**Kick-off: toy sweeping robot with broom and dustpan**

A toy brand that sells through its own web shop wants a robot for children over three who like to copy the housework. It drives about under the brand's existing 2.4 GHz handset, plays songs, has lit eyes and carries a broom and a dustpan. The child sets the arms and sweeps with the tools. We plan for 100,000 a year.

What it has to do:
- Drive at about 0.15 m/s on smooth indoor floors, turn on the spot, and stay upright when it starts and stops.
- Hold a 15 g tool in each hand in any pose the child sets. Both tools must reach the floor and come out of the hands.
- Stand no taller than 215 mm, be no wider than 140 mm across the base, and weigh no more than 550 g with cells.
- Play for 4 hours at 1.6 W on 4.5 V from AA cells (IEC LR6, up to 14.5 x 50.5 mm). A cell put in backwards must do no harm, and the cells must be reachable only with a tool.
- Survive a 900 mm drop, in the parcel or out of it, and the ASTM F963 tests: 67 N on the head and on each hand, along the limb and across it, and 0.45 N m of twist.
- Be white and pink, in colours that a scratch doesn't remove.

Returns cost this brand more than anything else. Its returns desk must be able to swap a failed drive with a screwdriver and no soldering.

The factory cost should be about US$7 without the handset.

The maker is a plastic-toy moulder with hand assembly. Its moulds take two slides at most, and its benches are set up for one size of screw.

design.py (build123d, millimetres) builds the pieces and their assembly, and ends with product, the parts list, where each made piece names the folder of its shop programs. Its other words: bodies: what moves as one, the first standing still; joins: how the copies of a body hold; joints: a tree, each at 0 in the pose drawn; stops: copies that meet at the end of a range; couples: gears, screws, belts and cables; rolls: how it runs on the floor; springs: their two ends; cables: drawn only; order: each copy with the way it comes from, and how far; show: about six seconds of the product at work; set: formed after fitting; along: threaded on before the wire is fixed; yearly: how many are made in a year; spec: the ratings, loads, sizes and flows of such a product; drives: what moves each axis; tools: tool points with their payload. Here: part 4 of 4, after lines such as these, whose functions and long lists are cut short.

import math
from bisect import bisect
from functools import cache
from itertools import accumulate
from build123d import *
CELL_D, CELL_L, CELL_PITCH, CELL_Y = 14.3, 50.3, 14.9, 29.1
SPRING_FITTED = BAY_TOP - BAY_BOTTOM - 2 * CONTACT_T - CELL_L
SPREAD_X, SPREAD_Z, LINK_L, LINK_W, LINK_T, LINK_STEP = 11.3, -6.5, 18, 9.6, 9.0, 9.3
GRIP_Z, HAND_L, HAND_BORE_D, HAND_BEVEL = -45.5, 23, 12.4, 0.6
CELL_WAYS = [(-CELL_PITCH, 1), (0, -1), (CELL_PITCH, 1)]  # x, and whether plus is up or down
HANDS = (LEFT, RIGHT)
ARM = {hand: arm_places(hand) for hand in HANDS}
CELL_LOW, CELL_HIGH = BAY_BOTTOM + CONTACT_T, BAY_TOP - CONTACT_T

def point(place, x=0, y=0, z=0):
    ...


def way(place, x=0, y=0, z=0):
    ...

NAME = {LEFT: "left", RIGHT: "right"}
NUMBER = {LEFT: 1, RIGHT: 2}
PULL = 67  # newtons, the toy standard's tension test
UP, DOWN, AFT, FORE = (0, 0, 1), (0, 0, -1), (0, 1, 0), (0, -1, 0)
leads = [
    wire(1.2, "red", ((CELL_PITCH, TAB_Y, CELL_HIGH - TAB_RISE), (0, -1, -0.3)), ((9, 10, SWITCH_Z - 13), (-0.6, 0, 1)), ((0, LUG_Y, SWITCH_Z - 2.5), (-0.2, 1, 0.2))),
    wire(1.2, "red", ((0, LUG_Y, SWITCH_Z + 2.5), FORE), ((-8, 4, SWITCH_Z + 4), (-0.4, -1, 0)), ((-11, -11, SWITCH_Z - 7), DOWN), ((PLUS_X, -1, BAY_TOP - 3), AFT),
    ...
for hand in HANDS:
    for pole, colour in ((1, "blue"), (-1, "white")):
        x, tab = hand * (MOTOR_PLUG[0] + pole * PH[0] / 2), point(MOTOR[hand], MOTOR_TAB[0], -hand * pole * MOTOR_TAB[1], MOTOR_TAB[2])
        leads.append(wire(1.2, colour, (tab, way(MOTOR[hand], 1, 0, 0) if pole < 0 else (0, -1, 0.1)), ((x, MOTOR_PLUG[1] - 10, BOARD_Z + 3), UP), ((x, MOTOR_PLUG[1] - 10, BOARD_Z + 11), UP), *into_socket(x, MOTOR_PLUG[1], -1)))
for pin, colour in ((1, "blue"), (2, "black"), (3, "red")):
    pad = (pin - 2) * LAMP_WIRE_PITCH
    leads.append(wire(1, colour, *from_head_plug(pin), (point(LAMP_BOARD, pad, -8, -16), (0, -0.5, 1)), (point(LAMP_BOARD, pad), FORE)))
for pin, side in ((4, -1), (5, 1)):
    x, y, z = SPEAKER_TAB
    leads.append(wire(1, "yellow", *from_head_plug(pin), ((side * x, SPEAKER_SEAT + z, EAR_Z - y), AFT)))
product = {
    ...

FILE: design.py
    "springs": [{"copy": f"Cell spring-{n}", "from": ["frame", [x, CELL_Y, z]], "to": ["frame", [x, CELL_Y, z + up * SPRING_FITTED]]}
                for n, (x, up) in enumerate(CELL_WAYS, 1) for z in [CELL_LOW if up > 0 else CELL_HIGH]],
    "rolls": {"along": [0, -1, 0], "wheels": [["left wheel", "Tyre-1"], ["right wheel", "Tyre-2"], ["swivel wheel", "Swivel wheel-1"]]},
    "tools": [{"on": f"Hand-{NUMBER[hand]}", "at": point(ARM[hand]["hand"]), "payload_kg": 0.015} for hand in HANDS],
    # Rails: 4.5 V from three AA cells, through the 1.5 A switch, a resettable fuse (holds 0.75 A, trips at 1.5 A) and a reverse-cell MOSFET; 0.35 A running, 1.4 A at most
    #   (red and black leads, JST XH). A 5.1 V zener takes what the motors give when the toy is pushed;
    #   3.3 V, 50 mA, from the regulator on the main board, for controller, song memory, receiver and lamps.
    # Left and right motor, 0.5 A stalled: a DRV8837 bridge each (1.8 A) on 4.5 V; a blue and a white lead each, to a JST PH plug.
    # Red and blue lamp, 9 mA each: two outputs of the controller; red, blue and black lead through the neck, on the head's 5-pin JST PH plug.
    # Speaker, 8 ohm: the PAM8302 amplifier on 4.5 V; two yellow leads on the same plug. The receiver's aerial stands on the board.
    # The 2.4 GHz handset that steers the toy and picks its songs is a controller in a case of its own, with its own cells, and is left out
    # There is no brake, encoder, sensor or fan. The red button cuts the whole supply, motors included.
    # Each soldered end is relieved by a drop of hot melt, which is not drawn
    "cables": leads,
    "show": [{"light": True, "seconds": 0.3},
             {"move": {"roll": 40, "right swing": 70, "right spread": 25, "right elbow": 45, "right wrist": 90}, "seconds": 1},
             {"move": {"roll": 70, "right swing": 103, "right spread": 0, "right elbow": -2, "right wrist": 170}, "seconds": 0.7},
             {"move": {"roll": 100, "right wrist": 218}, "seconds": 0.5},
             {"move": {"roll": 130, "right wrist": 170}, "seconds": 0.5},
             {"move": {"roll": 160, "right wrist": 218}, "seconds": 0.5},
             {"move": {"left swing": 15, "left spread": 20, "left elbow": 25, "left wrist": 20, "right swing": 90, "right spread": 25, "right elbow": 30, "right wrist": 110}, "seconds": 1.2},
             {"move": {f"{side} {axis}": 0 for side in NAME.values() for axis in ("swing", "spread", "elbow", "wrist")}, "seconds": 1.3}],
    # Arms and neck are rated for the toy standard's torque and pull tests (ASTM F963: 0.45 N m, and 67 N along the limb and across it).
    # Across the arm the joints slip to their stops, which then take 4.3 N m at the spread and 3 N m at the elbow, at about 21 MPa on their faces
    "spec": {"grams": 420, "volts": 4.5, "watts": 1.6, "run_hours": 4, "use": "toy", "drop_mm": 900,
             "loads": [{"joint": f"{side} {axis}", "newton_metres": round(PULL * lever / 1000, 2)} for side in NAME.values() for axis, lever in (("spread", LINK_L - GRIP_Z), ("elbow", -GRIP_Z))]
             + [{"on": "Head front-1", "newtons": PULL, "way": list(UP)}]
             + [{"on": f"Hand-{NUMBER[hand]}", "newtons": PULL, "at": point(ARM[hand]["hand"]), "way": way(ARM[hand]["forearm"], 0, 0, -1)} for hand in HANDS]},
}
